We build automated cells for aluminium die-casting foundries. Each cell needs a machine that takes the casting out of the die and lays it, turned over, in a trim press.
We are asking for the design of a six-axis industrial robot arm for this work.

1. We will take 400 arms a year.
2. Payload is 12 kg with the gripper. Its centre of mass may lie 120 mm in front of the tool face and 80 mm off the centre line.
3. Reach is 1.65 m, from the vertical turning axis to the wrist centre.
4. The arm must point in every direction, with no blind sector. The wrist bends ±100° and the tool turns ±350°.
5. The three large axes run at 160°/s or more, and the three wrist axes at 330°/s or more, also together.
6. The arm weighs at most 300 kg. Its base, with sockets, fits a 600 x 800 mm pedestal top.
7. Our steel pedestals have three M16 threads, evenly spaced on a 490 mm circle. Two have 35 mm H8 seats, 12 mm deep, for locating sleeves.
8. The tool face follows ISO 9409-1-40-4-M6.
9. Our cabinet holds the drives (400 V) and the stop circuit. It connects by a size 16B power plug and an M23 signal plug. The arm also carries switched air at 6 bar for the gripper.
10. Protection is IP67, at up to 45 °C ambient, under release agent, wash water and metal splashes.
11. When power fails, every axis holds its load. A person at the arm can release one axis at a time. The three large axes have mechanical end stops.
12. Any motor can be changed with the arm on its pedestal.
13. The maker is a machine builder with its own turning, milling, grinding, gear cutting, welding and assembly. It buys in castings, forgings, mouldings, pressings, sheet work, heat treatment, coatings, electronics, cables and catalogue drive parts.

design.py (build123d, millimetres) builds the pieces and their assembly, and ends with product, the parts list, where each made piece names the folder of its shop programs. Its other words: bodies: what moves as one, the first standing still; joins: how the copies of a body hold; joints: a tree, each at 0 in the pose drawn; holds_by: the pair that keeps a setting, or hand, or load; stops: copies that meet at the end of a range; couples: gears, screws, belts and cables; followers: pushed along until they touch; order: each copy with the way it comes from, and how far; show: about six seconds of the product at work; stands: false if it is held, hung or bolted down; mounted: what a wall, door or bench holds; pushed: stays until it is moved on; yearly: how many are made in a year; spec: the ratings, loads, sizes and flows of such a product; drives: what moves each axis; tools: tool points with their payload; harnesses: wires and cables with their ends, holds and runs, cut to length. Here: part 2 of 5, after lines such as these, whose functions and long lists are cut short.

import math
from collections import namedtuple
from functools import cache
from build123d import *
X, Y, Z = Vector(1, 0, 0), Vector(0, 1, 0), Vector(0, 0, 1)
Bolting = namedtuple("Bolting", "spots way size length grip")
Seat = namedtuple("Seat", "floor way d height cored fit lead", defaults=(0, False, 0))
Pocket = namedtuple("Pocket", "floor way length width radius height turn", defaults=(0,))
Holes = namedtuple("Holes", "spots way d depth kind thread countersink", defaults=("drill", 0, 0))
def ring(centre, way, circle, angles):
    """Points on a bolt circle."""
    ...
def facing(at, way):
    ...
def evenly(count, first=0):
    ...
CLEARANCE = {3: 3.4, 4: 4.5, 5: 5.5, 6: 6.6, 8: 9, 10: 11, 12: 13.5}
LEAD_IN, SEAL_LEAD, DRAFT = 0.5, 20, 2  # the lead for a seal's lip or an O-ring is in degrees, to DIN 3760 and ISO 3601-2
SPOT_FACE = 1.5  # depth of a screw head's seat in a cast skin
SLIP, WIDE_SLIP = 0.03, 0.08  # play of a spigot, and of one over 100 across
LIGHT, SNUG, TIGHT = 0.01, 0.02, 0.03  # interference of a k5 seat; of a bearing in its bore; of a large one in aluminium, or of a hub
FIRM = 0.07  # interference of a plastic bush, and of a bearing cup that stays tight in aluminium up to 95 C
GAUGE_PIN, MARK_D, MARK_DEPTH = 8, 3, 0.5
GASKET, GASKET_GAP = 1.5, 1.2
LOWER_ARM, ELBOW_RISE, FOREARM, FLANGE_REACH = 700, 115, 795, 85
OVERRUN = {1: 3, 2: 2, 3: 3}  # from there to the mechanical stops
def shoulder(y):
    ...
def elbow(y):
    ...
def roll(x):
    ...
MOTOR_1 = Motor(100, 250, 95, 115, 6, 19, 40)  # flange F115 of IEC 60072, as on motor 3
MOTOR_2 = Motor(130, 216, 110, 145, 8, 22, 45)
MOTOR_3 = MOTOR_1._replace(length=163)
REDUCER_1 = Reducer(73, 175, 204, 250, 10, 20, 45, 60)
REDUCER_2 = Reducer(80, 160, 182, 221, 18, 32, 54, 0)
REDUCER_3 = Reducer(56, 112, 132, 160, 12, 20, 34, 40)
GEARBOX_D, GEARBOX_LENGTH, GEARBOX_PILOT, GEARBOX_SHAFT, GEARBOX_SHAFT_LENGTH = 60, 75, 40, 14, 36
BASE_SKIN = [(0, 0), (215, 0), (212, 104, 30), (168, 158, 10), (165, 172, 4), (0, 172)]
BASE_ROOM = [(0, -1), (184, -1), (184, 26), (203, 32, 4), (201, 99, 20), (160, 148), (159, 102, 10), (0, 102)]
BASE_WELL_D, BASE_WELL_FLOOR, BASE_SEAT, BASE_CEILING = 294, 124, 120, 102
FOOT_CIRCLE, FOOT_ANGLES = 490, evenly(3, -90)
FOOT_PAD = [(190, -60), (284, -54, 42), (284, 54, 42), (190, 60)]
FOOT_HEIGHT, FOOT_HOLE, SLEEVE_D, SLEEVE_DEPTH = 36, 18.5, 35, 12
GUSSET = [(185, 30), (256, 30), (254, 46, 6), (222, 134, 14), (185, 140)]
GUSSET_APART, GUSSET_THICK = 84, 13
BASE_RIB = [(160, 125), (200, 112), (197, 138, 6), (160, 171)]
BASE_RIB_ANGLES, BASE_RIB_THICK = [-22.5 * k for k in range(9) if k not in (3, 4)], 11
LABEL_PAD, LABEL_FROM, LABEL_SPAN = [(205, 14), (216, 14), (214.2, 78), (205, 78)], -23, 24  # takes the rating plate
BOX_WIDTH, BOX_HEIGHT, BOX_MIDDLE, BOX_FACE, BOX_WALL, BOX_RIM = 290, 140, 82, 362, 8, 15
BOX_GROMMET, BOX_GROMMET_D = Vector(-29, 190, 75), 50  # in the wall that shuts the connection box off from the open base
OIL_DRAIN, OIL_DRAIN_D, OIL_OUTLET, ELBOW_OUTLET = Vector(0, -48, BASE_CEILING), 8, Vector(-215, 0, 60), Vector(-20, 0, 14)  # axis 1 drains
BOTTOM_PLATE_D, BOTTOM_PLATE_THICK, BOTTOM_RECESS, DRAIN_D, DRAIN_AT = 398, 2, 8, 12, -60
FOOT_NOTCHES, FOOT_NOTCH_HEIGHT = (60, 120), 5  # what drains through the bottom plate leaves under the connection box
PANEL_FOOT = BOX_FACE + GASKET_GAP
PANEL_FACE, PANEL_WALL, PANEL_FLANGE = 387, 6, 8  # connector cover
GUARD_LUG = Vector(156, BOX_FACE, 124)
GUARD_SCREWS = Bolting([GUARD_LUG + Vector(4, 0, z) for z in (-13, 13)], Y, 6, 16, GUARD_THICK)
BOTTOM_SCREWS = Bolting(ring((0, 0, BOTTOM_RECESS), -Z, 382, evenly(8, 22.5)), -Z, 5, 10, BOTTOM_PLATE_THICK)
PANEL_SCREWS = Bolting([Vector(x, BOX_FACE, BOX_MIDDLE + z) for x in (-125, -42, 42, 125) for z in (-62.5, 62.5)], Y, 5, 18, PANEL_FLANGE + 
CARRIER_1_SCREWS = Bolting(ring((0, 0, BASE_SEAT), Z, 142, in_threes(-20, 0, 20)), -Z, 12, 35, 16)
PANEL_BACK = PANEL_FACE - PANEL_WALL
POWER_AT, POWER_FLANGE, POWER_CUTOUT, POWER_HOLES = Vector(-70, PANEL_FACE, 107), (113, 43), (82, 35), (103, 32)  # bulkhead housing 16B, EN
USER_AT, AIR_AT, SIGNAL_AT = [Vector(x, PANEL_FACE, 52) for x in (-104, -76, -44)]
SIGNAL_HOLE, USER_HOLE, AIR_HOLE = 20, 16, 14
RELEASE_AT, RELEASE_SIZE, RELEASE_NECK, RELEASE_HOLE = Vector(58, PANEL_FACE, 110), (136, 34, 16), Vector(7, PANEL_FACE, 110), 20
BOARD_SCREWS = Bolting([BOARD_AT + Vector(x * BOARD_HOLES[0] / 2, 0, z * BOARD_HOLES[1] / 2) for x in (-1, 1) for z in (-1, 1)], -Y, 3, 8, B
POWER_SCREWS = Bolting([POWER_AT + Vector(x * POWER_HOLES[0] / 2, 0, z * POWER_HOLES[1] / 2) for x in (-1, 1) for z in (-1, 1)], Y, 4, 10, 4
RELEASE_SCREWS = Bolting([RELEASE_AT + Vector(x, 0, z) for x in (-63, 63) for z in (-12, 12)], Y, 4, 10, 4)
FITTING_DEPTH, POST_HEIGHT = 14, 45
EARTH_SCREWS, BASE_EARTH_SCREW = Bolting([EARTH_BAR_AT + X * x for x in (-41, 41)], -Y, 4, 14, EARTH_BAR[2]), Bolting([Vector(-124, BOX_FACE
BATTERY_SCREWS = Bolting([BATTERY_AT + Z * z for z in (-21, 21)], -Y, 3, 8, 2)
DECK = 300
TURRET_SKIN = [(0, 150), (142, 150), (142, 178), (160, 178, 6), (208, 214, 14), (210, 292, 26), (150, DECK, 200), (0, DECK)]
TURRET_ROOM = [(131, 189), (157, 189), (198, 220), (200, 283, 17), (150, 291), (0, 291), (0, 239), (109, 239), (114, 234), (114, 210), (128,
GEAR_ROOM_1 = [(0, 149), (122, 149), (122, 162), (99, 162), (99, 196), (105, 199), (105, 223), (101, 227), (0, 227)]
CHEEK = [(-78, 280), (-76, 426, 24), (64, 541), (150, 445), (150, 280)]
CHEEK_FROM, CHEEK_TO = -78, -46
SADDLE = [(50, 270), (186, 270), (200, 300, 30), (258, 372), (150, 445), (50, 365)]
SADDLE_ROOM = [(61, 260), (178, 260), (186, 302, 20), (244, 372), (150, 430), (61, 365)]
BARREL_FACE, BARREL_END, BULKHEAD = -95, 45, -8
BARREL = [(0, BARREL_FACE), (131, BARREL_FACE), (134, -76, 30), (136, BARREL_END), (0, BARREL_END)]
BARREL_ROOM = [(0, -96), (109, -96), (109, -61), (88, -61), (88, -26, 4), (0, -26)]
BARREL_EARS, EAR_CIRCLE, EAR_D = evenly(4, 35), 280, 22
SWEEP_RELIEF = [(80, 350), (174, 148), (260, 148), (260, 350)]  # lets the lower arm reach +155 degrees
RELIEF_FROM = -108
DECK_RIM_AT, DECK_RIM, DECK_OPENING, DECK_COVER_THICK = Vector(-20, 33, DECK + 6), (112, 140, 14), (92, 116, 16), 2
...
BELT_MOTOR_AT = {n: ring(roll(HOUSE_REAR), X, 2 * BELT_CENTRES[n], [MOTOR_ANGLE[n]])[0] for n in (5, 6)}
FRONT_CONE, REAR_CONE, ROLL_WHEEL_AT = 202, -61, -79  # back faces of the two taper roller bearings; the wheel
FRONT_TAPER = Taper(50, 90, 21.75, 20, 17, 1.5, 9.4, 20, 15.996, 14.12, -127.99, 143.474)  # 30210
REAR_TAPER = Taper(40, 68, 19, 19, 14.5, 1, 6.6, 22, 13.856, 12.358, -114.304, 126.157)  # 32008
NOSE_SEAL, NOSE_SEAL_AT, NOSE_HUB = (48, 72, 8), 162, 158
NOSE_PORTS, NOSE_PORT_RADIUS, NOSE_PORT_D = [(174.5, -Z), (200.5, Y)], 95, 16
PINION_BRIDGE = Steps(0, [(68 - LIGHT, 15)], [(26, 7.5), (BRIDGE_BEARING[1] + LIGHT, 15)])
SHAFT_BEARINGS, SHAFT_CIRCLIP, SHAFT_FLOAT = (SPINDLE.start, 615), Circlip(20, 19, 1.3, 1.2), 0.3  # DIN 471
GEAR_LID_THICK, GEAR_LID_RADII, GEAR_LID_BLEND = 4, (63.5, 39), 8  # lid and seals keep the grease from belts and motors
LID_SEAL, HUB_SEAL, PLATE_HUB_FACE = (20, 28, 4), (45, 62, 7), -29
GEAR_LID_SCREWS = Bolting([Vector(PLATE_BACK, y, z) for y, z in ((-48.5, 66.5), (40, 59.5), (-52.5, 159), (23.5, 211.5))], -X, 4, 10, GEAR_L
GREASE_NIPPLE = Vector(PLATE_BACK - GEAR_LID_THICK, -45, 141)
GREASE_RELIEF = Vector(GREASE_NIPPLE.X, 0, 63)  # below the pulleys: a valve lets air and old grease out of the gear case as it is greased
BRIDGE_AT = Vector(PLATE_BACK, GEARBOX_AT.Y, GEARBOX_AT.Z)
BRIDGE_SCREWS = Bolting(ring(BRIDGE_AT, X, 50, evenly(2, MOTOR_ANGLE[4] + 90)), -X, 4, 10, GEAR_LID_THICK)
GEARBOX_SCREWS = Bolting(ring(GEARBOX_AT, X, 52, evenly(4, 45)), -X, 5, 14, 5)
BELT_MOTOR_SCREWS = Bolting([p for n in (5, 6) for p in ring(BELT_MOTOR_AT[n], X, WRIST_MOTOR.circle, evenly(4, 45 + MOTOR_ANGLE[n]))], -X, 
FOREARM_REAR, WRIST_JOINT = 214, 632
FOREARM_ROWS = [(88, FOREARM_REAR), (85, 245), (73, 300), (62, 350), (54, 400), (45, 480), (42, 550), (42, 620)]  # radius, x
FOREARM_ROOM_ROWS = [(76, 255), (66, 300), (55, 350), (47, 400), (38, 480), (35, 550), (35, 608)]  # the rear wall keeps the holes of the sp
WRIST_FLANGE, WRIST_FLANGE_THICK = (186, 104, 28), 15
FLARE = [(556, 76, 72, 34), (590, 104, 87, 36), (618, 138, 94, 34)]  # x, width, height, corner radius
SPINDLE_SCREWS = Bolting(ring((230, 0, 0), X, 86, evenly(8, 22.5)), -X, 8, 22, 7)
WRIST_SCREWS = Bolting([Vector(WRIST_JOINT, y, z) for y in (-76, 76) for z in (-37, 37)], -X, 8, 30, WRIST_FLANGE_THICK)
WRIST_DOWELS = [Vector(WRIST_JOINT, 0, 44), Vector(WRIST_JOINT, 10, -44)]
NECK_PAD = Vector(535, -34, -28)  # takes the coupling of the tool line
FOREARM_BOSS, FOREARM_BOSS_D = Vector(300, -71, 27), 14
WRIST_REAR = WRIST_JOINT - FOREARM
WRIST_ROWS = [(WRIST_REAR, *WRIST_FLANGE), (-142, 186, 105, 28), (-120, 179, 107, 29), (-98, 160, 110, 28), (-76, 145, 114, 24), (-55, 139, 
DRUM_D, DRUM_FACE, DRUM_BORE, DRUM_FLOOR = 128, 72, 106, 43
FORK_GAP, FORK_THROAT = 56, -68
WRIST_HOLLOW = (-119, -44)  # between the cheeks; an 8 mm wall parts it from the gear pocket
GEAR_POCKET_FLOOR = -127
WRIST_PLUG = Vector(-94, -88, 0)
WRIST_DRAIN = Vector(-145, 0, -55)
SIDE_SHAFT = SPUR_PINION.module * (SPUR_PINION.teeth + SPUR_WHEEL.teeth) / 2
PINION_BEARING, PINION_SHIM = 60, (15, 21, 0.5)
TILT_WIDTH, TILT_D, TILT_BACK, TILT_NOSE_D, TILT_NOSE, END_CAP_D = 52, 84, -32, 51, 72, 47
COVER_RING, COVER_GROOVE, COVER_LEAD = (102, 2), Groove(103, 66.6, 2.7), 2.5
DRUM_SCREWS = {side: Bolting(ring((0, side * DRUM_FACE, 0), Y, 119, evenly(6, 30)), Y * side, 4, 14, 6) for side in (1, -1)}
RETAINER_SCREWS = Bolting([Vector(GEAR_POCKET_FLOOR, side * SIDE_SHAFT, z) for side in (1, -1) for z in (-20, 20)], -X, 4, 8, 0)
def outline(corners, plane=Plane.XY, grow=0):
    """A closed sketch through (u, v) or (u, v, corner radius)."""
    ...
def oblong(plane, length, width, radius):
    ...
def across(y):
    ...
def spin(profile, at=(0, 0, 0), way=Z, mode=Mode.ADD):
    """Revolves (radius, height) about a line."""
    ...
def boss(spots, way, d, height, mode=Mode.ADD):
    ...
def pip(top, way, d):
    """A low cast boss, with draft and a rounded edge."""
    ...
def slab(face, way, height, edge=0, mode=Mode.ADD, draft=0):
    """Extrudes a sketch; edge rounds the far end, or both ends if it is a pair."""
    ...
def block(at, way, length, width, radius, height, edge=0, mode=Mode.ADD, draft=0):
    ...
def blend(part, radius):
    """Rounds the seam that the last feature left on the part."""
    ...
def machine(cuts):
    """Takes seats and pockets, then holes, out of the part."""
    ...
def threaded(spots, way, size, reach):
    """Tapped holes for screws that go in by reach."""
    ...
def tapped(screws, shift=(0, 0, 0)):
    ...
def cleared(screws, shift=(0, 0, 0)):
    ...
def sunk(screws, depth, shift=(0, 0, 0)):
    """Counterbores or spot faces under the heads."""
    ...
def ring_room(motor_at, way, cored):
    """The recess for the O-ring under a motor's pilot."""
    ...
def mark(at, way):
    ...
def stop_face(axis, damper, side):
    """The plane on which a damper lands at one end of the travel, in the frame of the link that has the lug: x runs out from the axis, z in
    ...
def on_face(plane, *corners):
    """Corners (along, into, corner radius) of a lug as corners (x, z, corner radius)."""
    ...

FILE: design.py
def stepped(steps):
    """The half section of a turned piece, with a lead-in on every outside corner."""
    def side(rows, out):
        points, z = [], steps.start
        for k, (d, end) in enumerate(rows):
            for level, other, into in ((z, k - 1, 1), (end, k + 1, -1)):
                rise = out * (d - rows[other][0]) / 2 if 0 <= other < len(rows) else d
                drop = run = LEAD_IN
                if out > 0 and k == steps.lead[0]:
                    drop = (d - steps.lead[1]) / 2
                    run = drop / math.tan(math.radians(SEAL_LEAD))
                corner = [(d / 2 - out * drop, level), (d / 2, level + into * run)][::into]
                points += corner if d and rise > 1.5 * LEAD_IN else [(d / 2, level)]
            z = end
        return list(dict.fromkeys(points))
    return side(steps.outside, 1) + side(steps.inside or [(0, steps.outside[-1][1])], -1)[::-1]


def key_seat(key, turn=0):
    width, length, d, middle = key
    way = X.rotate(Axis.Z, turn)
    return Pocket(way * (d / 2 - 0.6 * width) + Z * middle, way, length, width, width / 2, width, 90)


def keyway_top(key):
    return key[2] / 2 + 0.4 * key[0] + 0.2


def keyway(key):
    Box(keyway_top(key), key[0], 200, align=(Align.MIN, Align.CENTER, Align.CENTER), mode=Mode.SUBTRACT)


def half_gap(module, teeth, shift, thinning, radius):
    """Half the angle between two 20 degree involute teeth at a radius, in radians."""
    pressure = math.radians(20)
    there = math.acos(min(module * teeth / 2 * math.cos(pressure) / radius, 1))
    return (math.pi / 2 + thinning / module - 2 * shift * math.tan(pressure)) / teeth + math.tan(there) - there - math.tan(pressure) + pressure


def flank(module, teeth, shift, dedendum, thinning):
    """One side of a tooth gap from the root out past the tip, as (along the gap's middle, across)."""
    pitch = module * teeth / 2
    root, tip = pitch + module * (shift - dedendum), pitch + module * (shift + 1.08)
    start = max(root, pitch * math.cos(math.radians(20)))
    radii = [root] * (start > root + 0.1) + [start if start > root + 0.1 else root, (start + tip) / 2, tip]
    return [(r * math.cos(a := half_gap(module, teeth, shift, thinning, r)), r * math.sin(a)) for r in radii]


def tooth_gap(points):
    with BuildSketch() as gap:
        with BuildLine():
            over = points[-1][0] + 1
            Polyline((points[0][0], 0), *points[:-2])
            ThreePointArc(*points[-3:])
            Polyline(points[-1], (over, points[-1][1]), (over, 0))
            mirror(about=Plane.XZ)
        make_face()
    return gap.face()


def spur_teeth(gear):
    """Cuts the gaps; a tooth stands on +x."""
    gap = tooth_gap(flank(gear.module, gear.teeth, 0, 1.25, gear.backlash / 2))
    gaps = [Pos(0, 0, gear.start) * Rot(0, 0, a) * gap for a in evenly(gear.teeth, 180 / gear.teeth)]
    extrude(gaps, gear.end - gear.start, Z, mode=Mode.SUBTRACT)


def cone_point(gear, share, height):
    """(radius, z) of a point at a height over the pitch cone; share is 1 at the heel and 0 at the apex."""
    angle = math.atan2(gear.teeth, gear.mate)
    return share * (gear.module * gear.teeth / 2 + height * math.cos(angle)), share * (gear.module * gear.mate / 2 - height * math.sin(angle))


def toe(gear):
    return 1 - 2 * gear.width / (gear.module * math.hypot(gear.teeth, gear.mate))


def bevel_rim(gear):
    """The blank round the teeth: under the toe, toe tip, heel tip, under the heel."""
    tip, under = gear.module * (gear.shift + 1), gear.module * (gear.shift - 1.5)
    return [cone_point(gear, toe(gear), under), cone_point(gear, toe(gear), tip), cone_point(gear, 1, tip), cone_point(gear, 1, under)]


def bevel_gap(gear):
    """The tooth gap on the back cone (Tredgold), with its middle on +x."""
    angle = math.atan2(gear.teeth, gear.mate)
    virtual = gear.teeth / math.cos(angle)
    back = Plane((0, 0, cone_point(gear, 1, -gear.module * virtual / 2)[1]), x_dir=(math.cos(angle), 0, -math.sin(angle)), z_dir=(math.sin(angle), 0, math.cos(angle)))
    return back * tooth_gap(flank(gear.module, virtual, gear.shift, 1.2, gear.backlash / 2))


def bevel_teeth(gear, first=0):
    """Cuts straight gaps that run toward the apex at the origin."""
    heel = bevel_gap(gear).outer_wire()
    gap = Solid.make_loft([heel.scale(share, about=(0, 0, 0)) for share in (toe(gear) - 0.02, 1.02)], ruled=True)
    add([gap.rotate(Axis.Z, a) for a in evenly(gear.teeth, first)], mode=Mode.SUBTRACT)


def swung_pin(z, d):
    """How far the outer side of the swung stop pin lies from the plumb line under its pivot, at that height and diameter; a negative diameter gives the inner side."""
    swing = math.radians(STOP_SWING)
    return (STOP_PIVOT.Z - z) * math.tan(swing) + d / 2 / math.cos(swing)


# ---- Base
def base_casting():
    box_at = Vector(0, BOX_FACE, BOX_MIDDLE)
    with BuildPart() as foot:
        slab(outline(FOOT_PAD), Z, FOOT_HEIGHT, 5)
    with BuildPart() as gusset:
        slab(outline(GUSSET, across(-GUSSET_THICK / 2)), Y, GUSSET_THICK, (4, 4))
    with BuildPart() as rib:
        slab(outline(BASE_RIB, across(-BASE_RIB_THICK / 2)), Y, BASE_RIB_THICK, (3, 3))
    with BuildPart() as lug:  # its flanks lie along the foot of the swung stop pin
        side = [(swung_pin(z, -STOP_FOOT) - STOP_PIVOT.X * math.radians(OVERRUN[1]), z, 3) for z in (STOP_LUG_FOOT, STOP_LUG_TOP)]
        slab(outline(side + [(-y, *rest) for y, *rest in side[::-1]], Plane.YZ.offset(STOP_LUG_FROM)), X, STOP_LUG_TO - STOP_LUG_FROM, (2, 2))
    with BuildPart() as base:
        spin(BASE_SKIN)
        add([Rot(0, 0, angle) * foot.part for angle in FOOT_ANGLES])
        fillet(base.edges(Select.NEW).filter_by_position(Axis.Z, 1, FOOT_HEIGHT + 1), 4)
        add([Rot(0, 0, angle) * Pos(0, side * GUSSET_APART / 2) * gusset.part for angle in FOOT_ANGLES for side in (1, -1)] + [Rot(0, 0, angle) * rib.part for angle in BASE_RIB_ANGLES])
        blend(base, 3)
        add(Rot(0, 0, STOP_ANGLE + 90) * lug.part)
        revolve(Rot(0, 0, LABEL_FROM) * outline(LABEL_PAD, Plane.XZ), Axis.Z, LABEL_SPAN)
        boss(OIL_OUTLET, X, 26, 8)
        block(box_at, -Y, BOX_WIDTH, BOX_HEIGHT, 18, BOX_FACE - 60)  # connection box
        block(GUARD_LUG, -Y, 30, 46, 6, 22, 4)
        spin(BASE_ROOM, mode=Mode.SUBTRACT)
        with BuildPart(mode=Mode.SUBTRACT):
            block(box_at - Y * 18, -Y, BOX_WIDTH - 2 * BOX_WALL, BOX_HEIGHT - 2 * BOX_WALL, 10, BOX_FACE - 110)
            block(box_at, -Y, BOX_WIDTH - 2 * BOX_RIM, BOX_HEIGHT - 2 * BOX_RIM, 8, 20)
            boss((0, 0, BASE_CEILING - 1), Z, BASE_WELL_D + 30, 80, Mode.SUBTRACT)
            boss((0, 0, 0), Z, BOTTOM_PLATE_D + 26, 36, Mode.SUBTRACT)
        block((0, BOX_GROMMET.Y - BOX_WALL / 2, BOX_MIDDLE), Y, BOX_WIDTH - BOX_WALL, BOX_HEIGHT - BOX_WALL, 14, BOX_WALL)
        boss(BOX_GROMMET - Y * BOX_WALL / 2, Y, BOX_GROMMET_D, BOX_WALL, Mode.SUBTRACT)
        block(BASE_EARTH_SCREW.spots[0] - X * 6, -Y, 26, 14, 6, 18)
        spin([(0, BASE_WELL_FLOOR), (BASE_WELL_D / 2, BASE_WELL_FLOOR, 5), (BASE_WELL_D / 2 + 1, 180), (0, 180)], mode=Mode.SUBTRACT)
        boss((0, 0, 90), Z, 58, 40, Mode.SUBTRACT)  # cable way
        for angle in FOOT_NOTCHES:
            slab(Rot(0, 0, angle) * oblong(facing(X * BOTTOM_PLATE_D / 2, Z), 60, DRAIN_NOTCH, 2), Z, FOOT_NOTCH_HEIGHT, mode=Mode.SUBTRACT)
    return base.part


FEET = ring((0, 0, 0), Z, FOOT_CIRCLE, FOOT_ANGLES)
BASE_POST = Vector(-24, 122, BASE_CEILING + 1)
BASE_CLAMPING = Holes(ring(Z * BASE_WELL_FLOOR, Z, 256, evenly(6)), Z, 6.6, BASE_WELL_FLOOR - BASE_CEILING)  # for the milling fixture; they drain the well
BASE_CUTS = [
    Seat((0, 0, BASE_SEAT), Z, REDUCER_1.carrier + WIDE_SLIP, BASE_WELL_FLOOR - BASE_SEAT, 58, True),
    Seat((0, 0, BASE_SEAT - 4), Z, 81, 4, 58),
    Holes([p + Z * FOOT_HEIGHT for p in FEET], Z, 42, 2, "sink"),
    Holes(FEET, -Z, FOOT_HOLE, FOOT_HEIGHT),
    *[Seat(p + Z * SLEEVE_DEPTH, -Z, SLEEVE_D, SLEEVE_DEPTH, 0, True) for p in FEET[1:]],
    Seat((0, 0, BOTTOM_RECESS), -Z, BOTTOM_PLATE_D + 2, BOTTOM_RECESS, 368),
    tapped(BOTTOM_SCREWS), sunk(CARRIER_1_SCREWS, 2), cleared(CARRIER_1_SCREWS),
    Holes([BASE_POST - Z], -Z, 16, 1, "sink"), threaded([BASE_POST], -Z, 8, 10),
    tapped(PANEL_SCREWS), tapped(GUARD_SCREWS), tapped(BASE_EARTH_SCREW),
    Holes([OIL_DRAIN], -Z, 10, BASE_SEAT - BASE_CEILING, "tap", 11), threaded([OIL_OUTLET], -X, AIR_HOLE, FITTING_DEPTH),
    Holes([Vector(GAUGE_1.Y, -GAUGE_1.X, BASE_SKIN[-1][1])], Z, GAUGE_PIN, 12, "ream"),
]


def make_base():
    with BuildPart() as base:
        add(base_casting())
        machine(BASE_CUTS + [BASE_CLAMPING])
    return base.part


def connector_cover_casting():
    foot = Vector(0, PANEL_FOOT, BOX_MIDDLE)
    with BuildPart() as cover:
        block(foot, Y, BOX_WIDTH, BOX_HEIGHT, 18, PANEL_FLANGE, 2, draft=DRAFT)
        block(foot, Y, BOX_WIDTH - 16, BOX_HEIGHT - 26, 12, PANEL_FACE - PANEL_FOOT, 7, draft=DRAFT)
        block(foot, Y, BOX_WIDTH - 28, BOX_HEIGHT - 38, 7, PANEL_BACK - PANEL_FOOT, 3, Mode.SUBTRACT, DRAFT)
        for spot in BOARD_SCREWS.spots + BATTERY_SCREWS.spots + EARTH_SCREWS.spots + [p - Y * 13 for p in POWER_SCREWS.spots + RELEASE_SCREWS.spots]:
            spin([(0, 0), (4, 0), (4.5, PANEL_BACK - spot.Y + 1), (0, PANEL_BACK - spot.Y + 1)], spot, Y)
    return cover.part


CONNECTOR_COVER_CUTS = [
    Pocket(POWER_AT - Y * (PANEL_WALL + 1), Y, *POWER_CUTOUT, 5, PANEL_WALL + 1), Holes([RELEASE_NECK], Y, RELEASE_HOLE, PANEL_WALL),
    *[threaded([at], Y, d, PANEL_WALL) for at, d in ((SIGNAL_AT, SIGNAL_HOLE), (USER_AT, USER_HOLE), (AIR_AT, AIR_HOLE))],
    cleared(PANEL_SCREWS), tapped(POWER_SCREWS), tapped(RELEASE_SCREWS), tapped(BOARD_SCREWS), tapped(BATTERY_SCREWS), tapped(EARTH_SCREWS),
]


def make_connector_cover():
    with BuildPart() as cover:
        add(connector_cover_casting())
        machine(CONNECTOR_COVER_CUTS)
    return cover.part


# ---- Turret
def turret_casting():
    pot = Vector(MOTOR_1_AT.X, 0, 0)
    stop, floor = Rot(0, 0, STOP_ANGLE), STOP_PIVOT.X - STOP_SHANK / 2 - STOP_PLAY
    side = [(swung_pin(z, STOP_SHANK), z) for z in (190, 256)] + [(swung_pin(256, STOP_SHANK), 288, 8)]
    slot = side + [(-y, *rest) for y, *rest in side[::-1]]
    pad = [(62, STOP_PAD_FOOT, 6), (35, 264, 10), (-35, 264, 10), (-62, STOP_PAD_FOOT, 6)]
    inner, outer, lug_face = SHOULDER_DAMPER.inner, SHOULDER_DAMPER.outer, SHOULDER_DAMPER.y - SHOULDER_DAMPER.width / 2
    rear_lug = on_face(stop_face(2, SHOULDER_DAMPER, -1), (inner - 5, 0, 4), (outer + 4, 0, 4)) + REAR_STOP
    front_face = on_face(stop_face(2, SHOULDER_DAMPER, 1), (inner - 6, 0), (outer + 5, 0))
    notch = front_face + [(230, z) for _, z in front_face[::-1]]
    with BuildPart() as turret:
        spin(TURRET_SKIN)
        slab(outline(SWEEP_RELIEF, across(RELIEF_FROM)), -Y, 120, mode=Mode.SUBTRACT)
        slab(outline(CHEEK, across(CHEEK_FROM)), Y, CHEEK_TO - CHEEK_FROM, (7, 7))
        blend(turret, 8)
        slab(outline(SADDLE, across(CHEEK_FROM + 2)), Y, BARREL_END - CHEEK_FROM - 6, (8, 8))
        slab(outline(BRACKET_PAD, Plane.XY.offset(270)), Z, BRACKET_LEVEL - 270)
        with BuildPart():
            slab(stop * outline(pad, Plane.YZ.offset(floor - 10)), PIVOT_WAY, 40)
            boss((0, 0, 0), Z, STOP_PAD_D, DECK, Mode.INTERSECT)
        slab(outline(front_face + FRONT_STOP, across(lug_face)), Y, CHEEK_FROM - lug_face + 4)
        with BuildPart(mode=Mode.SUBTRACT):  # the room between gear pot and deck
            spin(TURRET_ROOM)
            slab(outline(SADDLE_ROOM, across(CHEEK_FROM + 14)), Y, BARREL_END - CHEEK_FROM - 29)
            slab(outline(SWEEP_RELIEF, across(RELIEF_FROM + 9), 14), -Y, 120, mode=Mode.SUBTRACT)
            slab(stop * oblong(facing((floor + 10, 0, 180), Z), 40, 140, 4), Z, 120, mode=Mode.SUBTRACT)
            boss(PIVOT_HEAD.rotate(Axis.Z, STOP_ANGLE), -PIVOT_WAY, 32, PIVOT_LENGTH + PIVOT_THREAD[1], Mode.SUBTRACT)
            slab(outline(notch, across(CHEEK_FROM + 9), 9), -Y, 60, mode=Mode.SUBTRACT)
            slab(outline(front_face + FRONT_STOP, across(CHEEK_FROM + 9)), -Y, 60, mode=Mode.SUBTRACT)
            for angle in (-25, 25):  # ribs under the barrel
                slab(Rot(0, 0, angle) * oblong(facing((150, 0, 180), Z), 150, 10, 5), Z, 106, mode=Mode.SUBTRACT)
        spin(BARREL, shoulder(0), Y)
        pip(EYE_BOSS, EYE_WAY, EYE_BOSS_D)
        for spot in SHROUD_SCREWS.spots:
            spin([(0, 0), (EAR_D / 2, 0), (EAR_D / 2 - 1, 44, 10), (0, 44)], spot, -Y)
        slab(outline(rear_lug, across(CHEEK_FROM + 4)), -Y, CHEEK_FROM + 4 - lug_face, 3)
        blend(turret, 3)
        slab(outline(notch, across(CHEEK_FROM - 0.5)), -Y, 60, mode=Mode.SUBTRACT)
        block(shoulder(CHEEK_FROM + 2) + Z * (GAUGE_2 - 10), Y, 26, 42, 12, 18)
        block(pot + Z * 235, Z, HOOD_SIZE[0] + 6, HOOD_SIZE[1] + 8, 26, HOOD_FOOT - 235, (6, 0))
        block(pot + Z * 280, Z, 78, 154, 10, HOOD_FOOT - 280)
        boss((IDLER_X, 0, 184), Z, 92, 53)
        boss(pot + Z * 184, Z, 62, 53)
        boss((0, 0, 230), Z, 98, ROOF_TOP - 230)
        boss([OIL_PLUG_1, ROOF_POST], -Z, 22, 12)
        spin(GEAR_ROOM_1, mode=Mode.SUBTRACT)
        boss((IDLER_X, 0, 192), Z, 77, 33, Mode.SUBTRACT)
        boss(pot + Z * 192, Z, 46, 70, Mode.SUBTRACT)
        block(MOTOR_1_AT + Z * 3, Z, 102, 102, 17, 60, mode=Mode.SUBTRACT)
        block(MOTOR_1_AT + (0, 50, 8), Y, 24, 20, 6, 16, mode=Mode.SUBTRACT)  # drains the motor's pocket
        boss((0, 0, 220), Z, 68, 30, Mode.SUBTRACT)
        block(Z * TUBE_SEAL_TOP, Z, 104, DRAIN_NOTCH, 2, 10, mode=Mode.SUBTRACT)
        block(DECK_RIM_AT, -Z, *DECK_RIM, 10)
        block(DECK_RIM_AT, -Z, *DECK_OPENING, 24, mode=Mode.SUBTRACT)
        slab(outline(CABLE_PORT, Plane.XY.offset(CABLE_PORT_FLOOR)), Z, 55, mode=Mode.SUBTRACT)
        slab(stop * outline(slot, Plane.YZ.offset(floor)), PIVOT_WAY, 40, mode=Mode.SUBTRACT)
        spin(BARREL_ROOM, shoulder(0), Y, Mode.SUBTRACT)
        spin([(0, BULKHEAD + 3), (121, BULKHEAD + 3, 6), (123, BARREL_END + 1), (0, BARREL_END + 1)], shoulder(0), Y, Mode.SUBTRACT)
        boss(shoulder(-30), Y, 56, 30, Mode.SUBTRACT)
    return turret.part


CHEEK_POST, DECK_POST = Vector(-23, CHEEK_TO, 440), Vector(-96, 108, DECK - 1)
BRACKET_SCREWS = Bolting([Vector(-90, -168, BRACKET_LEVEL), Vector(-16, -186, BRACKET_LEVEL)], Z, 6, 12, 4)
TURRET_CUTS = [
    Seat((0, 0, CASE_1_LEVEL), -Z, REDUCER_1.flange + 2, 15, 198),
    Seat((0, 0, 199), -Z, REDUCER_1.body + WIDE_SLIP, 199 - CASE_1_LEVEL, 198, True),
    tapped(CASE_1_SCREWS),
    Pocket(MOTOR_1_AT, Z, 108, 108, 20, HOOD_FOOT - MOTOR_1_AT.Z),
    Seat(MOTOR_1_AT - Z * 4, Z, MOTOR_1.pilot + SLIP, 4, 46, True), ring_room(MOTOR_1_AT, Z, 46),
    Seat((0, 0, TUBE_SEAL_TOP), -Z, TUBE_SEAL_1[1], TUBE_SEAL_TOP - GEAR_ROOM_1[-1][1], 68, True),
    Holes([Vector(IDLER_X, 0, HOOD_FOOT)], Z, 21, HOOD_FOOT - MOTOR_1_AT.Z, "sink"), Holes([Vector(IDLER_X, 0, MOTOR_1_AT.Z)], Z, 20, 31, "ream"),
    tapped(MOTOR_1_SCREWS), tapped(HOOD_SCREWS), tapped(BRACKET_SCREWS),
    threaded([OIL_PLUG_1], Z, 10, 17), Holes([DECK_POST + Z], Z, 16, 1, "sink"), threaded([DECK_POST], Z, 8, 8),
    Seat(shoulder(CASE_2_LEVEL), -Y, REDUCER_2.flange + 3, CASE_2_LEVEL - BARREL_FACE, 176),
    Seat(shoulder(-30), -Y, REDUCER_2.body + WIDE_SLIP, -30 - CASE_2_LEVEL, 176, True),
    Seat(shoulder(BULKHEAD), Y, 226, 3, 56),
    Seat(shoulder(BULKHEAD - 4), Y, MOTOR_2.pilot + SLIP, 4, 56, True),
    cleared(CASE_2_SCREWS), tapped(MOTOR_2_SCREWS), tapped(SHROUD_SCREWS), threaded(OIL_PLUGS_2, Y, 10, 18),
    Holes([shoulder(CHEEK_FROM + 2) + Z * GAUGE_2], -Y, GAUGE_PIN, 18, "ream"),
]
TURRET_CLAMPING = Holes(ring(Z * DECK, Z, 298, (-74, 53, 116)), Z, 9, 123)  # for the milling fixture; they drain the casting
PIVOT_MOUTH, PIVOT_WAY = (PIVOT_HEAD - X * (STOP_SHANK + 2 * STOP_PLAY)).rotate(Axis.Z, STOP_ANGLE), X.rotate(Axis.Z, STOP_ANGLE)
PIVOT_SEAT = PIVOT_LENGTH - STOP_SHANK - 2 * STOP_PLAY - LEAD_IN / 2  # the shoulder seats on the drill's cone
TURRET_JIG_HOLES = [
    threaded([PIVOT_MOUTH], PIVOT_WAY, PIVOT_THREAD[0], PIVOT_SEAT + PIVOT_THREAD[1]), Holes([PIVOT_MOUTH], PIVOT_WAY, PIVOT_D, PIVOT_SEAT, "ream"),
    threaded([CHEEK_POST], Y, 8, 8), threaded([ROOF_POST], Z, 8, 8), tapped(LINK_EARTH_SCREWS["turret"]), tapped(DECK_SCREWS), threaded([EYE_BOSS], EYE_WAY, 10, 15),
    Holes([GAUGE_1], Z, GAUGE_PIN + 1, 12), Holes([Vector(GAUGE_1.X, GAUGE_1.Y, TURRET_SKIN[2][1])], -Z, GAUGE_PIN, 18, "ream"),
]


def make_turret():
    with BuildPart() as turret:
        add(turret_casting())
        machine(TURRET_CUTS + TURRET_JIG_HOLES + [TURRET_CLAMPING])
        spin([(0, 0), (PIVOT_D / 2 - 0.1, 0), (0, -0.3 * PIVOT_D)], PIVOT_MOUTH - PIVOT_WAY * PIVOT_SEAT, PIVOT_WAY, Mode.SUBTRACT)
    return turret.part


def motor_hood_casting():
    foot, height = Vector(MOTOR_1_AT.X, 0, HOOD_FOOT), HOOD_TOP - HOOD_FOOT
    room = [size - 2 * HOOD_WALL for size in HOOD_SIZE]
    with BuildPart() as hood:
        block(foot, Z, *HOOD_SIZE, HOOD_RADIUS, height)
        block(foot, Z, 76, 152, 9, HOOD_SCREWS.grip, 2)
        block(foot, Z, *room, HOOD_RADIUS - HOOD_WALL, height - 18, 6, Mode.SUBTRACT)
        block(foot, Z, room[0] - 14, room[1] - 22, 10, height, mode=Mode.SUBTRACT)
        block((MOTOR_1_AT.X + 30, 0, HOOD_TOP - 10), X, 64, 84, 10, 40, mode=Mode.SUBTRACT)  # the plugs' window
    return hood.part


MOTOR_HOOD_CUTS = [Holes(HOOD_SCREWS.spots, -Z, CLEARANCE[6], HOOD_SCREWS.grip), tapped(LID_SCREWS)]


def make_motor_hood():
    with BuildPart() as hood:
        add(motor_hood_casting())
        machine(MOTOR_HOOD_CUTS)
    return hood.part


def hood_lid_casting():
    foot, height = Vector(MOTOR_1_AT.X, 0, HOOD_TOP), LID_TOP - HOOD_TOP
    with BuildPart() as lid:
        block(foot, Z, *HOOD_SIZE, HOOD_RADIUS, LID_FLANGE, 3, draft=DRAFT)
        block(foot, Z, HOOD_SIZE[0] - 7, HOOD_SIZE[1] - 30, 12, height, 6, draft=DRAFT)
        block(foot, Z, HOOD_SIZE[0] - 19, HOOD_SIZE[1] - 42, 7, height - 6, 3, Mode.SUBTRACT, DRAFT)
    return lid.part


HOOD_LID_CUTS = [Holes(LID_SCREWS.spots, -Z, CLEARANCE[5], LID_FLANGE), sunk(LID_SCREWS, SPOT_FACE)]


def make_hood_lid():
    with BuildPart() as lid:
        add(hood_lid_casting())
        machine(HOOD_LID_CUTS)
    return lid.part


def motor_shroud_casting():
    with BuildPart() as shroud:
        spin(SHROUD, shoulder(0), Y)
        boss(SHROUD_SCREWS.spots, Y, EAR_D, SHROUD_EAR)
        spin(SHROUD_ROOM, shoulder(0), Y, Mode.SUBTRACT)
        block(SHROUD_WINDOW - X * 20, X, 78, 72, 18, 50, mode=Mode.SUBTRACT)
        block(shoulder(BARREL_END) - Z * 120, -Z, DRAIN_NOTCH, 24, 6, 20, mode=Mode.SUBTRACT)  # the floors of shroud and barrel both fall toward it
    return shroud.part


MOTOR_SHROUD_CUTS = [Holes(SHROUD_SCREWS.spots, -Y, CLEARANCE[6], SHROUD_EAR), sunk(SHROUD_SCREWS, SPOT_FACE)._replace(d=SHROUD_SPOT_FACE_D)]


def make_motor_shroud():
    with BuildPart() as shroud:
        add(motor_shroud_casting())
        machine(MOTOR_SHROUD_CUTS)
    return shroud.part


# ---- Lower arm
def beam(wall=0, mode=Mode.ADD):
    loft([oblong(facing((0, (inner + outer) / 2, z), Z), width - 2 * wall, inner - outer - 2 * wall, radius - wall) for z, width, inner, outer, radius in BEAM], mode=mode)

def lower_arm_casting():
    with BuildPart() as arm:
        beam()
        spin(SHOULDER_HUB, way=Y)
        blend(arm, 6)
        spin(ELBOW_HUB, elbow(0), Y)
        for damper, axis, out in ((SHOULDER_DAMPER, Y * 0, Z), (ELBOW_DAMPER, elbow(0), -Z)):
            middle, length = axis + out * (damper.inner + damper.outer) / 2, damper.outer - damper.inner
            block(middle + Y * (damper.y + damper.width / 2), -Y, 2 * EAR_HALF, length, 2, damper.width + 8)
            block(middle - out * 12 + Y * (HUB_FACE - 1), -Y, 2 * EAR_HALF - 4, length + 16, 2, 24)
        for spot in ARM_BOSSES:
            pip(spot, -Y, ARM_BOSS_D)
        with BuildPart(mode=Mode.SUBTRACT):
            beam(BEAM_WALL)
            boss((0, HUB_FACE, 0), -Y, 170, 46, Mode.SUBTRACT)  # metal for the threads of the hub
            boss(elbow(HUB_FACE), -Y, 130, HUB_FACE - ELBOW_RECESS_FLOOR, Mode.SUBTRACT)
            boss(CLAMP_SCREWS.spots, Y, 20, 22, Mode.SUBTRACT)
            boss(ARM_POST, Y, 22, 10, Mode.SUBTRACT)
            spin(SHOULDER_HUB_ROOM, way=Y)
        for level in CLAMP_LEVELS:
            block((0, CLAMP_PAD, level), Y, 2 * STRAP_REACH + 2, CLAMP_LENGTH + 4, 6, 9)
        block((-20, CLAMP_PAD, sum(CLAMP_LEVELS) / 2), Y, 56, CLAMP_LEVELS[1] - CLAMP_LEVELS[0], 6, 8)
        spin([(0, ELBOW_RECESS_FLOOR), (ELBOW_RECESS_D / 2, ELBOW_RECESS_FLOOR, 3), (ELBOW_RECESS_D / 2 + 2, -220), (0, -220)], elbow(0), Y, Mode.SUBTRACT)
        boss(elbow(HUB_FACE), -Y, 46, 40, Mode.SUBTRACT)
        block((HARNESS_X, CLAMP_PAD - 1, CABLE_SLOT[2]), Y, *CABLE_SLOT[:2], SLOT_RADIUS, 20, mode=Mode.SUBTRACT)
        with BuildSketch(facing((0, -190, ARM_OVAL[2]), -Y)):
            Ellipse(ARM_OVAL[0] / 2, ARM_OVAL[1] / 2)
        extrude(amount=40, mode=Mode.SUBTRACT)
    return arm.part


ARM_CLAMPING = Holes([Vector(HARNESS_X, BEAM[2][2], CABLE_SLOT[2] + z) for z in (-35, 35)], Y, 6.6, 11, countersink=8.2)  # for the milling fixture; they drain the casting
LOWER_ARM_CUTS = [
    Seat((0, HUB_2_SEAT, 0), Y, REDUCER_2.carrier + WIDE_SLIP, HUB_FACE - HUB_2_SEAT, 0, True),
    Seat(elbow(HUB_3_SEAT), Y, REDUCER_3.carrier + WIDE_SLIP, HUB_FACE - HUB_3_SEAT, 46, True),
    tapped(CARRIER_2_SCREWS), *[threaded(screws.spots, X, screws.size, 2 * EAR_HALF) for screws in DAMPER_SCREWS[::2]],
    Holes([Vector(0, damper.y + damper.width / 2, z) for damper, z in ((SHOULDER_DAMPER, GAUGE_2), (ELBOW_DAMPER, LOWER_ARM - GAUGE_3))], Y, GAUGE_PIN, 10, "ream"),
    Holes(CARRIER_3_SCREWS.spots, Y, CLEARANCE[8], CARRIER_3_SCREWS.grip + 2), Seat(elbow(HUB_3_SEAT - CARRIER_3_SCREWS.grip), -Y, 104, 2, 46),
    tapped(CLAMP_SCREWS), tapped(CABLE_COVER_SCREWS), Holes([Y * SHOULDER_HUB[-1][1]], -Y, 12, 12, countersink=13.6), Holes([ARM_VENT], -Y, 8, 12, countersink=9.6),
    threaded([ARM_POST + Y * 14], Y, 8, 14)._replace(countersink=9), tapped(LINK_EARTH_SCREWS["lower arm"]), ARM_DRAIN,
]


def make_lower_arm():
    with BuildPart() as arm:
        add(lower_arm_casting())
        machine(LOWER_ARM_CUTS + [ARM_CLAMPING])
    return arm.part


# ---- Arm housing
def house_section(x, grow=0):
    return outline(HOUSE_SECTION, Plane.YZ.offset(x), grow)


def plate_lugs(inset=0):
    length, width = PLATE_LUG
    places = [facing((HOUSE_REAR, y, z), X).location * Rot(0, 0, angle) * Pos((length - width) / 2, 0) for y, z, angle in PLATE_LUGS]
    return [oblong(Plane(place), length - 2 * inset, width - 2 * inset, width / 2) for place in places]


def arm_housing_casting():
    with BuildPart() as housing:
        slab(house_section(HOUSE_REAR), X, HOUSE_FRONT - HOUSE_REAR, 27)
        spin(NOSE, roll(0), X)
        blend(housing, 16)
        slab(outline(MOTOR_BOX, across(MOTOR_BOX_FROM)), Y, MOTOR_BOX_TO - MOTOR_BOX_FROM, (14, 8))
        slab(outline(SIDE_OPENING, across(SIDE_FACE), SIDE_RIM), -Y, 17)
        for side in (1, -1):
            inner, outer = ELBOW_DAMPER.inner - 2, ELBOW_DAMPER.outer + 2
            lug = on_face(stop_face(3, ELBOW_DAMPER, side), (inner, 0, 3), (outer, 0, 3), (outer - 14, HOUSE_LUG_THICK, 6), (inner, HOUSE_LUG_THICK, 6))
            slab(outline(lug, across(-48)), -Y, -48 - HOUSE_LUG_FACE, 2)
        inner, outer, face = HOUSE_RIB
        revolve(Rot(0, -12, 0) * outline([(inner, -56), (inner, face, 3), (outer, face, 3), (outer, -56)]), Axis((0, 0, 0), -Y), 52)
        block((0, HOUSE_SECTION[0][0], 12 - GAUGE_3), Y, 24, 46, 11, 16)
        slab(outline(FLANK_PAD, across(HOUSE_SECTION[0][0] + 4)), -Y, 6, 1.5)
        for top, way in [(SLOPE_BOSS, SLOPE_WAY)] + [(spot, -Y) for spot in FLANK_BOSSES]:
            pip(top, way, HOUSE_BOSS_D)
        boss(ELBOW_FLUTES, Y, ELBOW_FLUTE_D, 38)
        with BuildPart(mode=Mode.SUBTRACT):
            slab(house_section(HOUSE_REAR + 19, -HOUSE_WALL), X, HOUSE_FRONT - HOUSE_REAR - 19 - HOUSE_WALL, 20)
            slab(outline(MOTOR_BOX_ROOM, across(MOTOR_BOX_FROM + HOUSE_WALL)), Y, MOTOR_BOX_TO - MOTOR_BOX_FROM - 2 * HOUSE_WALL, (8, 3))
            slab(outline(SIDE_OPENING, across(SIDE_FACE), SIDE_RIM + 1), -Y, 17, mode=Mode.SUBTRACT)
            slab(outline(SIDE_OPENING, across(SIDE_FACE)), -Y, 18)
            slab(house_section(HOUSE_REAR, -HOUSE_RIM), X, 20)
            spin(NOSE_ROOM, roll(0), X)
            boss(LIFT_POCKET + Y * 6, -Y, LIFT_POCKET_D + 14, 40, Mode.SUBTRACT)
            boss(VALVE_SCREWS.spots, -Z, 18, 17, Mode.SUBTRACT)
            for lug in plate_lugs():
                slab(lug, X, 19, mode=Mode.SUBTRACT)
            block((40, SIDE_FACE - 5, sum(SIDE_BAR) / 2), -Y, 220, SIDE_BAR[1] - SIDE_BAR[0], 1, 12, mode=Mode.SUBTRACT)
            for depth, spot in OIL_PLUGS_3.items():
                boss(spot, Z, 20, depth, Mode.SUBTRACT)
        spin([(0, ELBOW_BOSS_FACE), (ELBOW_BOSS_D / 2, ELBOW_BOSS_FACE), (ELBOW_BOSS_D / 2 + 1, -52, 4), (73, -52, 4), (73, GEAR_WALL, 4), (0, GEAR_WALL)], way=Y)
        block(MOTOR_3_AT + X * 6, -Y, 118, 106, 10, 20)
        boss(MOTOR_3_AT, -Y, 60, 41)
        boss(roll(NOSE_HUB), X, 90, NOSE_FACE - NOSE_HUB)
        boss(roll(172), X, 110, NOSE_FACE - 172)
        for x, way in NOSE_PORTS:
            boss(roll(x), way, NOSE_PORT_D, NOSE_PORT_RADIUS)
        spin([(0, -6), (14, -6), (12, 12, 7), (0, 12)], HOUSE_KNOB, -Y)
        block(VALVE_AT, -Z, VALVE_SIZE[0], 92, 8, 6)
        boss(TOOL_POST, -X, 18, 18)
        spin([(0, 0), (LIFT_POCKET_D / 2 - 2, 0, 6), (LIFT_POCKET_D / 2, 40), (0, 40)], LIFT_POCKET, -Y, Mode.SUBTRACT)
        block(LIFT_POCKET, -Y, LIFT_POCKET_D + 2, 10, 2, 12)  # the rib across the pocket
        spin([(0, -96), (79, -96), (79, CASE_3_LEVEL - 3), (63, CASE_3_LEVEL - 3), (63, -35), (22, -35), (22, 0), (0, 0)], way=Y, mode=Mode.SUBTRACT)
        spin([(0, NOSE_HUB), (32, NOSE_HUB), (32, 183), (40, 183), (40, 220), (0, 220)], roll(0), X, Mode.SUBTRACT)
    return housing.part


HOUSE_POST = Vector(4, GEAR_WALL, 47)  # its hole is short, as the oil of axis 3 lies behind this wall
ARM_HOUSING_CUTS = [
    Seat((0, CASE_3_LEVEL, 0), -Y, REDUCER_3.flange + 4, CASE_3_LEVEL - ELBOW_BOSS_FACE, 126),
    Seat((0, -32, 0), -Y, REDUCER_3.body + WIDE_SLIP, -32 - CASE_3_LEVEL, 44, True),
    tapped(CASE_3_SCREWS),
    Seat((0, GEAR_WALL - TUBE_SEAL_3_DEPTH, 0), Y, TUBE_SEAL_3[1], TUBE_SEAL_3_DEPTH, 44, True),
    Holes([MOTOR_3_AT], Y, 42, 32, "sink"), Holes([MOTOR_3_AT], Y, 26, MOTOR_3.shaft_length + 1, "sink"),
    Seat(MOTOR_3_AT - Y * 4, Y, MOTOR_3.pilot + SLIP, 4, 0, True), ring_room(MOTOR_3_AT, Y, 0),
    tapped(SIDE_COVER_SCREWS),
    Seat(roll(FRONT_CONE - FRONT_TAPER.width), X, FRONT_TAPER.outside - FIRM, NOSE_FACE - FRONT_CONE + FRONT_TAPER.width, 64, True),
    Seat(roll(NOSE_SEAL_AT), X, NOSE_SEAL[1], FRONT_CONE - FRONT_TAPER.width - NOSE_SEAL_AT, 64, True),
    tapped(PLATE_SCREWS), Holes(PLATE_DOWELS, -X, 5, 10, "ream"), tapped(VALVE_SCREWS), Holes([Vector(0, HOUSE_SECTION[0][0], -GAUGE_3)], -Y, GAUGE_PIN, 16, "ream"),
]
GEAR_WALL_HOLES = [tapped(MOTOR_3_SCREWS), tapped(SLEEVE_SCREWS), tapped(LINK_EARTH_SCREWS["arm housing"])]
ARM_HOUSING_JIG_HOLES = [
    threaded(VENT_PLUGS_3, Y, 10, 19), *[Holes([spot], -Z, 10, depth, "tap", 11) for depth, spot in OIL_PLUGS_3.items()],
    Holes([HOUSE_POST], Y, 8, 11, "tap", 8.5), threaded([TOOL_POST], X, 8, 8), Holes(FLANK_BOSSES, -Y, 6, 8, "tap", 6), mark(roll(NOSE_FACE - 5) + Z * 89.5, Z),
    *[Holes([roll(x) + way * NOSE_PORT_RADIUS], way, 6, NOSE_PORT_RADIUS - NOSE_SEAL[1] / 2 + 3, "tap", 8) for x, way in NOSE_PORTS],
]


def make_arm_housing():
    with BuildPart() as housing:
        add(arm_housing_casting())
        machine(ARM_HOUSING_CUTS + GEAR_WALL_HOLES + ARM_HOUSING_JIG_HOLES)
    return housing.part


def motor_pad(n, inset=0):
    return oblong(Plane(facing(BELT_MOTOR_AT[n], X).location * Rot(0, 0, MOTOR_ANGLE[n])), 58 - 2 * inset, 60 - 2 * inset, 5)


def motor_plate_casting():
    pinion = GEARBOX_AT - X * GEARBOX_AT.X
    with BuildPart() as plate:
        slab(house_section(PLATE_BACK), X, HOUSE_REAR - PLATE_BACK)
        slab(house_section(HOUSE_REAR, -HOUSE_RIM + 1), -X, 3, mode=Mode.SUBTRACT)
        for pad in [motor_pad(n) for n in BELT_MOTOR_AT] + plate_lugs():
            slab(pad, -X, 5)
        spin([(0, PLATE_BACK), (64, PLATE_BACK), (63, TUB_FRONT - 2, 7), (42, TUB_FRONT - 2), (41, -38, 2), (36, PLATE_HUB_FACE, 2), (0, PLATE_HUB_FACE)], roll(0), X)
        spin([(0, PLATE_BACK), (39, PLATE_BACK), (38, TUB_FRONT + 3, 3), (0, TUB_FRONT + 3)], pinion, X)
        spin([(0, PLATE_BACK), (59, PLATE_BACK), (58, TUB_FLOOR + 1, 2), (28, TUB_FLOOR + 1), (28, 0), (0, 0)], roll(0), X, Mode.SUBTRACT)
        spin([(0, PLATE_BACK), (32, PLATE_BACK), (31.5, TUB_FLOOR, 2), (0, TUB_FLOOR)], pinion, X, Mode.SUBTRACT)
    return plate.part


BRIDGE_SEAT = PINION_BRIDGE.outside[0][1] + LEAD_IN
MOTOR_PLATE_CUTS = [
    Seat(roll(REAR_CONE + REAR_TAPER.width), -X, REAR_TAPER.outside - FIRM, REAR_TAPER.width, 56, True),
    Seat(roll(PLATE_HUB_FACE - HUB_SEAL[2]), X, HUB_SEAL[1], HUB_SEAL[2], 56, True), threaded(GEAR_LID_SCREWS.spots, -X, 4, 7.5),
    Seat(GEARBOX_AT + X * 4, -X, GEARBOX_PILOT + SLIP, 14, 0, True), Seat(BRIDGE_AT + X * BRIDGE_SEAT, -X, PINION_BRIDGE.outside[0][0] + LIGHT, BRIDGE_SEAT, 60, True),
    *[Pocket(at + X, -X, 54, 51, 25.5, 11, -MOTOR_ANGLE[n]) for n, at in BELT_MOTOR_AT.items()],  # the motors shift to tighten the belts
    *[Pocket(at + X, -X, 8.5, 5.5, 2.75, 11, -MOTOR_ANGLE[5 + k // 4]) for k, at in enumerate(BELT_MOTOR_SCREWS.spots)],
    sunk(GEARBOX_SCREWS, 8), cleared(GEARBOX_SCREWS), sunk(PLATE_SCREWS, 5.5), cleared(PLATE_SCREWS),
    threaded(REAR_COVER_SCREWS.spots, -X, 5, 10), Holes([PLATE_DOWELS[0] - X * 10], -X, 5.02, 10, "ream"),
    Pocket(PLATE_DOWELS[1] + X, -X, 7, 5.02, 2.51, 11),  # the second dowel only clocks the plate
    Seat(GEARBOX_AT, X, GEARBOX_D + 3, 17, 38),
]


def make_motor_plate():
    with BuildPart() as plate:
        add(motor_plate_casting())
        machine(MOTOR_PLATE_CUTS)
    return plate.part


GEAR_LID_CUTS = [Seat(roll(PLATE_BACK), -X, LID_SEAL[1], GEAR_LID_THICK, LID_SEAL[1] - 4, True), threaded([GREASE_NIPPLE, GREASE_RELIEF], -X, 6, GEAR_LID_THICK)]


def gear_lid_blank():
    rounds = [*zip((roll(0), GEARBOX_AT), GEAR_LID_RADII), *[(spot, 6.5) for spot in GEAR_LID_SCREWS.spots]]
    with BuildSketch() as shape:
        for centre, radius in rounds:
            with Locations((centre.Y, centre.Z)):
                Circle(radius + GEAR_LID_BLEND)
        offset(amount=-GEAR_LID_BLEND)
    with BuildPart() as lid:
        slab(Plane.YZ.offset(PLATE_BACK) * shape.face(), -X, GEAR_LID_THICK)
        boss(roll(PLATE_BACK), -X, GEAR_LID_CUTS[0].cored, GEAR_LID_THICK, Mode.SUBTRACT)
        machine([cleared(GEAR_LID_SCREWS), cleared(BRIDGE_SCREWS)])
    return lid.part


def make_gear_lid():
    with BuildPart() as lid:
        add(gear_lid_blank())
        machine(GEAR_LID_CUTS)
    return lid.part


def rear_cover_casting():
    def dome(wall, edge, mode):
        with BuildPart() as shape:
            loft([house_section(REAR_COVER_FOOT, -10 - wall), outline(REAR_COVER_CROWN, Plane.YZ.offset(REAR_COVER_TOP + wall), -wall)])
            fillet(shape.faces().sort_by(Axis.X)[0].edges(), edge)
        add(shape.part, mode=mode)

    with BuildPart() as cover:
        slab(house_section(REAR_COVER_FOOT), -X, REAR_COVER_FLANGE, 1.5, draft=DRAFT)
        dome(0, 10, Mode.ADD)
        block(REAR_COVER_GROOVE, X, 26, 8, 4, 1.2, 1, Mode.SUBTRACT, 5 * DRAFT)
        dome(REAR_COVER_WALL, 5, Mode.SUBTRACT)
    return cover.part


REAR_COVER_CUTS = [Holes([p - X * GASKET_GAP for p in REAR_COVER_SCREWS.spots], X, CLEARANCE[5], REAR_COVER_FLANGE)]


def make_rear_cover():
    with BuildPart() as cover:
        add(rear_cover_casting())
        machine(REAR_COVER_CUTS)
    return cover.part


def side_cover_casting():
    foot = SIDE_FACE + GASKET_GAP
    with BuildPart() as cover:
        slab(outline(SIDE_OPENING, across(foot), SIDE_RIM), Y, SIDE_COVER_FLANGE, 1.5, draft=DRAFT)
        slab(outline([(x, z, 16) for x, z, _ in SIDE_OPENING], across(foot), 2), Y, SIDE_COVER_TOP - foot, 9, draft=DRAFT)
        slab(outline([(x, z, 16) for x, z, _ in SIDE_OPENING], across(foot), -3), Y, SIDE_COVER_TOP - foot - 5, 4, Mode.SUBTRACT, DRAFT)
    return cover.part


SIDE_COVER_CUTS = [Holes([p + Y * GASKET_GAP for p in SIDE_COVER_SCREWS.spots], -Y, CLEARANCE[5], SIDE_COVER_FLANGE), sunk(SIDE_COVER_SCREWS, SPOT_FACE)]


def make_side_cover():
    with BuildPart() as cover:
        add(side_cover_casting())
        machine(SIDE_COVER_CUTS)
    return cover.part


# ---- Forearm and wrist
def horn(rows, mode=Mode.ADD):
    """A smooth body of revolution about x through (radius, x)."""
    with BuildSketch() as half:
        with BuildLine():
            Spline(*[(x, r) for r, x in rows])
            Polyline(rows[-1][::-1], (rows[-1][1], 0), (rows[0][1], 0), rows[0][::-1])
        make_face()
    revolve(Rot(30, 0, 0) * half.face(), Axis.X, mode=mode)


NECK_WAY = Vector(0, NECK_PAD.Y, NECK_PAD.Z).normalized()


def forearm_casting():
    with BuildPart() as forearm:
        horn(FOREARM_ROWS)
        loft([oblong(Plane.YZ.offset(x), *size) for x, *size in FLARE])
        block((WRIST_JOINT, 0, 0), -X, *WRIST_FLANGE, WRIST_FLANGE_THICK, 3)
        horn(FOREARM_ROOM_ROWS, Mode.SUBTRACT)
        boss(NECK_PAD, -NECK_WAY, 24, 19)
        pip(FOREARM_BOSS, Vector(0, FOREARM_BOSS.Y, FOREARM_BOSS.Z).normalized(), FOREARM_BOSS_D)
        boss((FOREARM_REAR, 0, 0), X, 56, 50, Mode.SUBTRACT)
        boss((FOREARM_REAR, 0, 0), X, 98, 13, Mode.SUBTRACT)
        boss((580, 0, 0), X, 26, 40, Mode.SUBTRACT)
    return forearm.part


FOREARM_CUTS = [
    Seat((230, 0, 0), -X, 104, 230 - FOREARM_REAR, 56, True), tapped(SPINDLE_SCREWS),
    Seat(X * SHAFT_BEARINGS[1], X, 32 - SNUG, WRIST_JOINT - SHAFT_BEARINGS[1], 26, True),
    Holes([Vector(WRIST_JOINT, side * SIDE_SHAFT, 0) for side in (1, -1)], X, 20, 7, "sink"),
    Holes(WRIST_SCREWS.spots, X, CLEARANCE[8], WRIST_FLANGE_THICK), Holes(WRIST_DOWELS, X, 6, 9, "ream"),
]


def make_forearm():
    with BuildPart() as forearm:
        add(forearm_casting())
        machine(FOREARM_CUTS + FOREARM_JIG_HOLES)
    return forearm.part


FOREARM_JIG_HOLES = [threaded([NECK_PAD], NECK_WAY, 8, 8), mark((FOREARM_REAR + 5, 0, 87.8), Z)]


def wrist_housing_casting():
    with BuildPart() as wrist:
        loft([oblong(Plane.YZ.offset(x), *size) for x, *size in WRIST_ROWS])
        boss((0, -DRUM_FACE, 0), Y, DRUM_D, 2 * DRUM_FACE)
        blend(wrist, 2)
        block(WRIST_PLUG, Y, 40, 40, 9, 20, (2, 0))
        blend(wrist, 3)
        boss(WRIST_DRAIN, Z, 20, 8)
        block((FORK_THROAT + 80, 0, -70), Z, 160, FORK_GAP, 8, 140, mode=Mode.SUBTRACT)
        for side in (1, -1):
            block((sum(WRIST_HOLLOW) / 2, 0, side * 14), Z * side, WRIST_HOLLOW[1] - WRIST_HOLLOW[0], FORK_GAP - 6, 12, 60, (6, 0), Mode.SUBTRACT)
            spin([(0, 20), (28, 20), (28, DRUM_FLOOR + 3), (DRUM_BORE / 2 - 3, DRUM_FLOOR + 3), (DRUM_BORE / 2 - 3, 80), (0, 80)], way=Y * side, mode=Mode.SUBTRACT)
        block((WRIST_REAR, 0, 0), X, 166, 70, 35, GEAR_POCKET_FLOOR - WRIST_REAR - 3, mode=Mode.SUBTRACT)
    return wrist.part


WRIST_HOUSING_CUTS = [
    Pocket((GEAR_POCKET_FLOOR, 0, 0), -X, 172, 76, 38, GEAR_POCKET_FLOOR - WRIST_REAR),
    Holes([Vector(GEAR_POCKET_FLOOR, side * SIDE_SHAFT, 0) for side in (1, -1)], -X, 30, 92.5, "sink"),
    *[Seat((-PINION_BEARING, side * SIDE_SHAFT, 0), -X, 32, -PINION_BEARING - GEAR_POCKET_FLOOR, 30, True) for side in (1, -1)],
    tapped(WRIST_SCREWS, -X * FOREARM), Holes([p - X * FOREARM for p in WRIST_DOWELS], -X, 6.02, 9, "ream"), tapped(RETAINER_SCREWS),
    *[cut for side in (1, -1) for cut in (
        Seat((0, side * DRUM_FLOOR, 0), Y * side, DRUM_BORE, DRUM_FACE - DRUM_FLOOR, 56, True, COVER_LEAD),
        Seat((0, side * (DRUM_FLOOR - 7), 0), Y * side, 65 - TIGHT, 7, 56, True),
        Seat((0, side * (FORK_GAP / 2 - 1), 0), Y * side, 62, DRUM_FLOOR - 6 - FORK_GAP / 2, 56, True),
        tapped(DRUM_SCREWS[side]))],
    Holes([WRIST_PLUG], -Y, 10, 26, "tap", 12),
]
WRIST_JIG_HOLES = [Holes([WRIST_DRAIN], -Z, 10, 18, "tap", 12), mark((DRUM_D / 2, -FORK_GAP / 2 - 4, 0), X)]


def make_wrist_housing():
    with BuildPart() as wrist:
        add(wrist_housing_casting())
        machine(WRIST_HOUSING_CUTS + WRIST_JIG_HOLES)
    return wrist.part


def tilt_housing_casting():
    with BuildPart() as tilt:
        boss((0, -TILT_WIDTH / 2, 0), Y, TILT_D, TILT_WIDTH)
        boss((0, 0, 0), X, TILT_NOSE_D, TILT_NOSE)
        split(bisect_by=Plane.YZ.offset(TILT_BACK))
        boss((TILT_BACK, 0, 0), X, 36, TILT_NOSE - TILT_BACK, Mode.SUBTRACT)
    return tilt.part
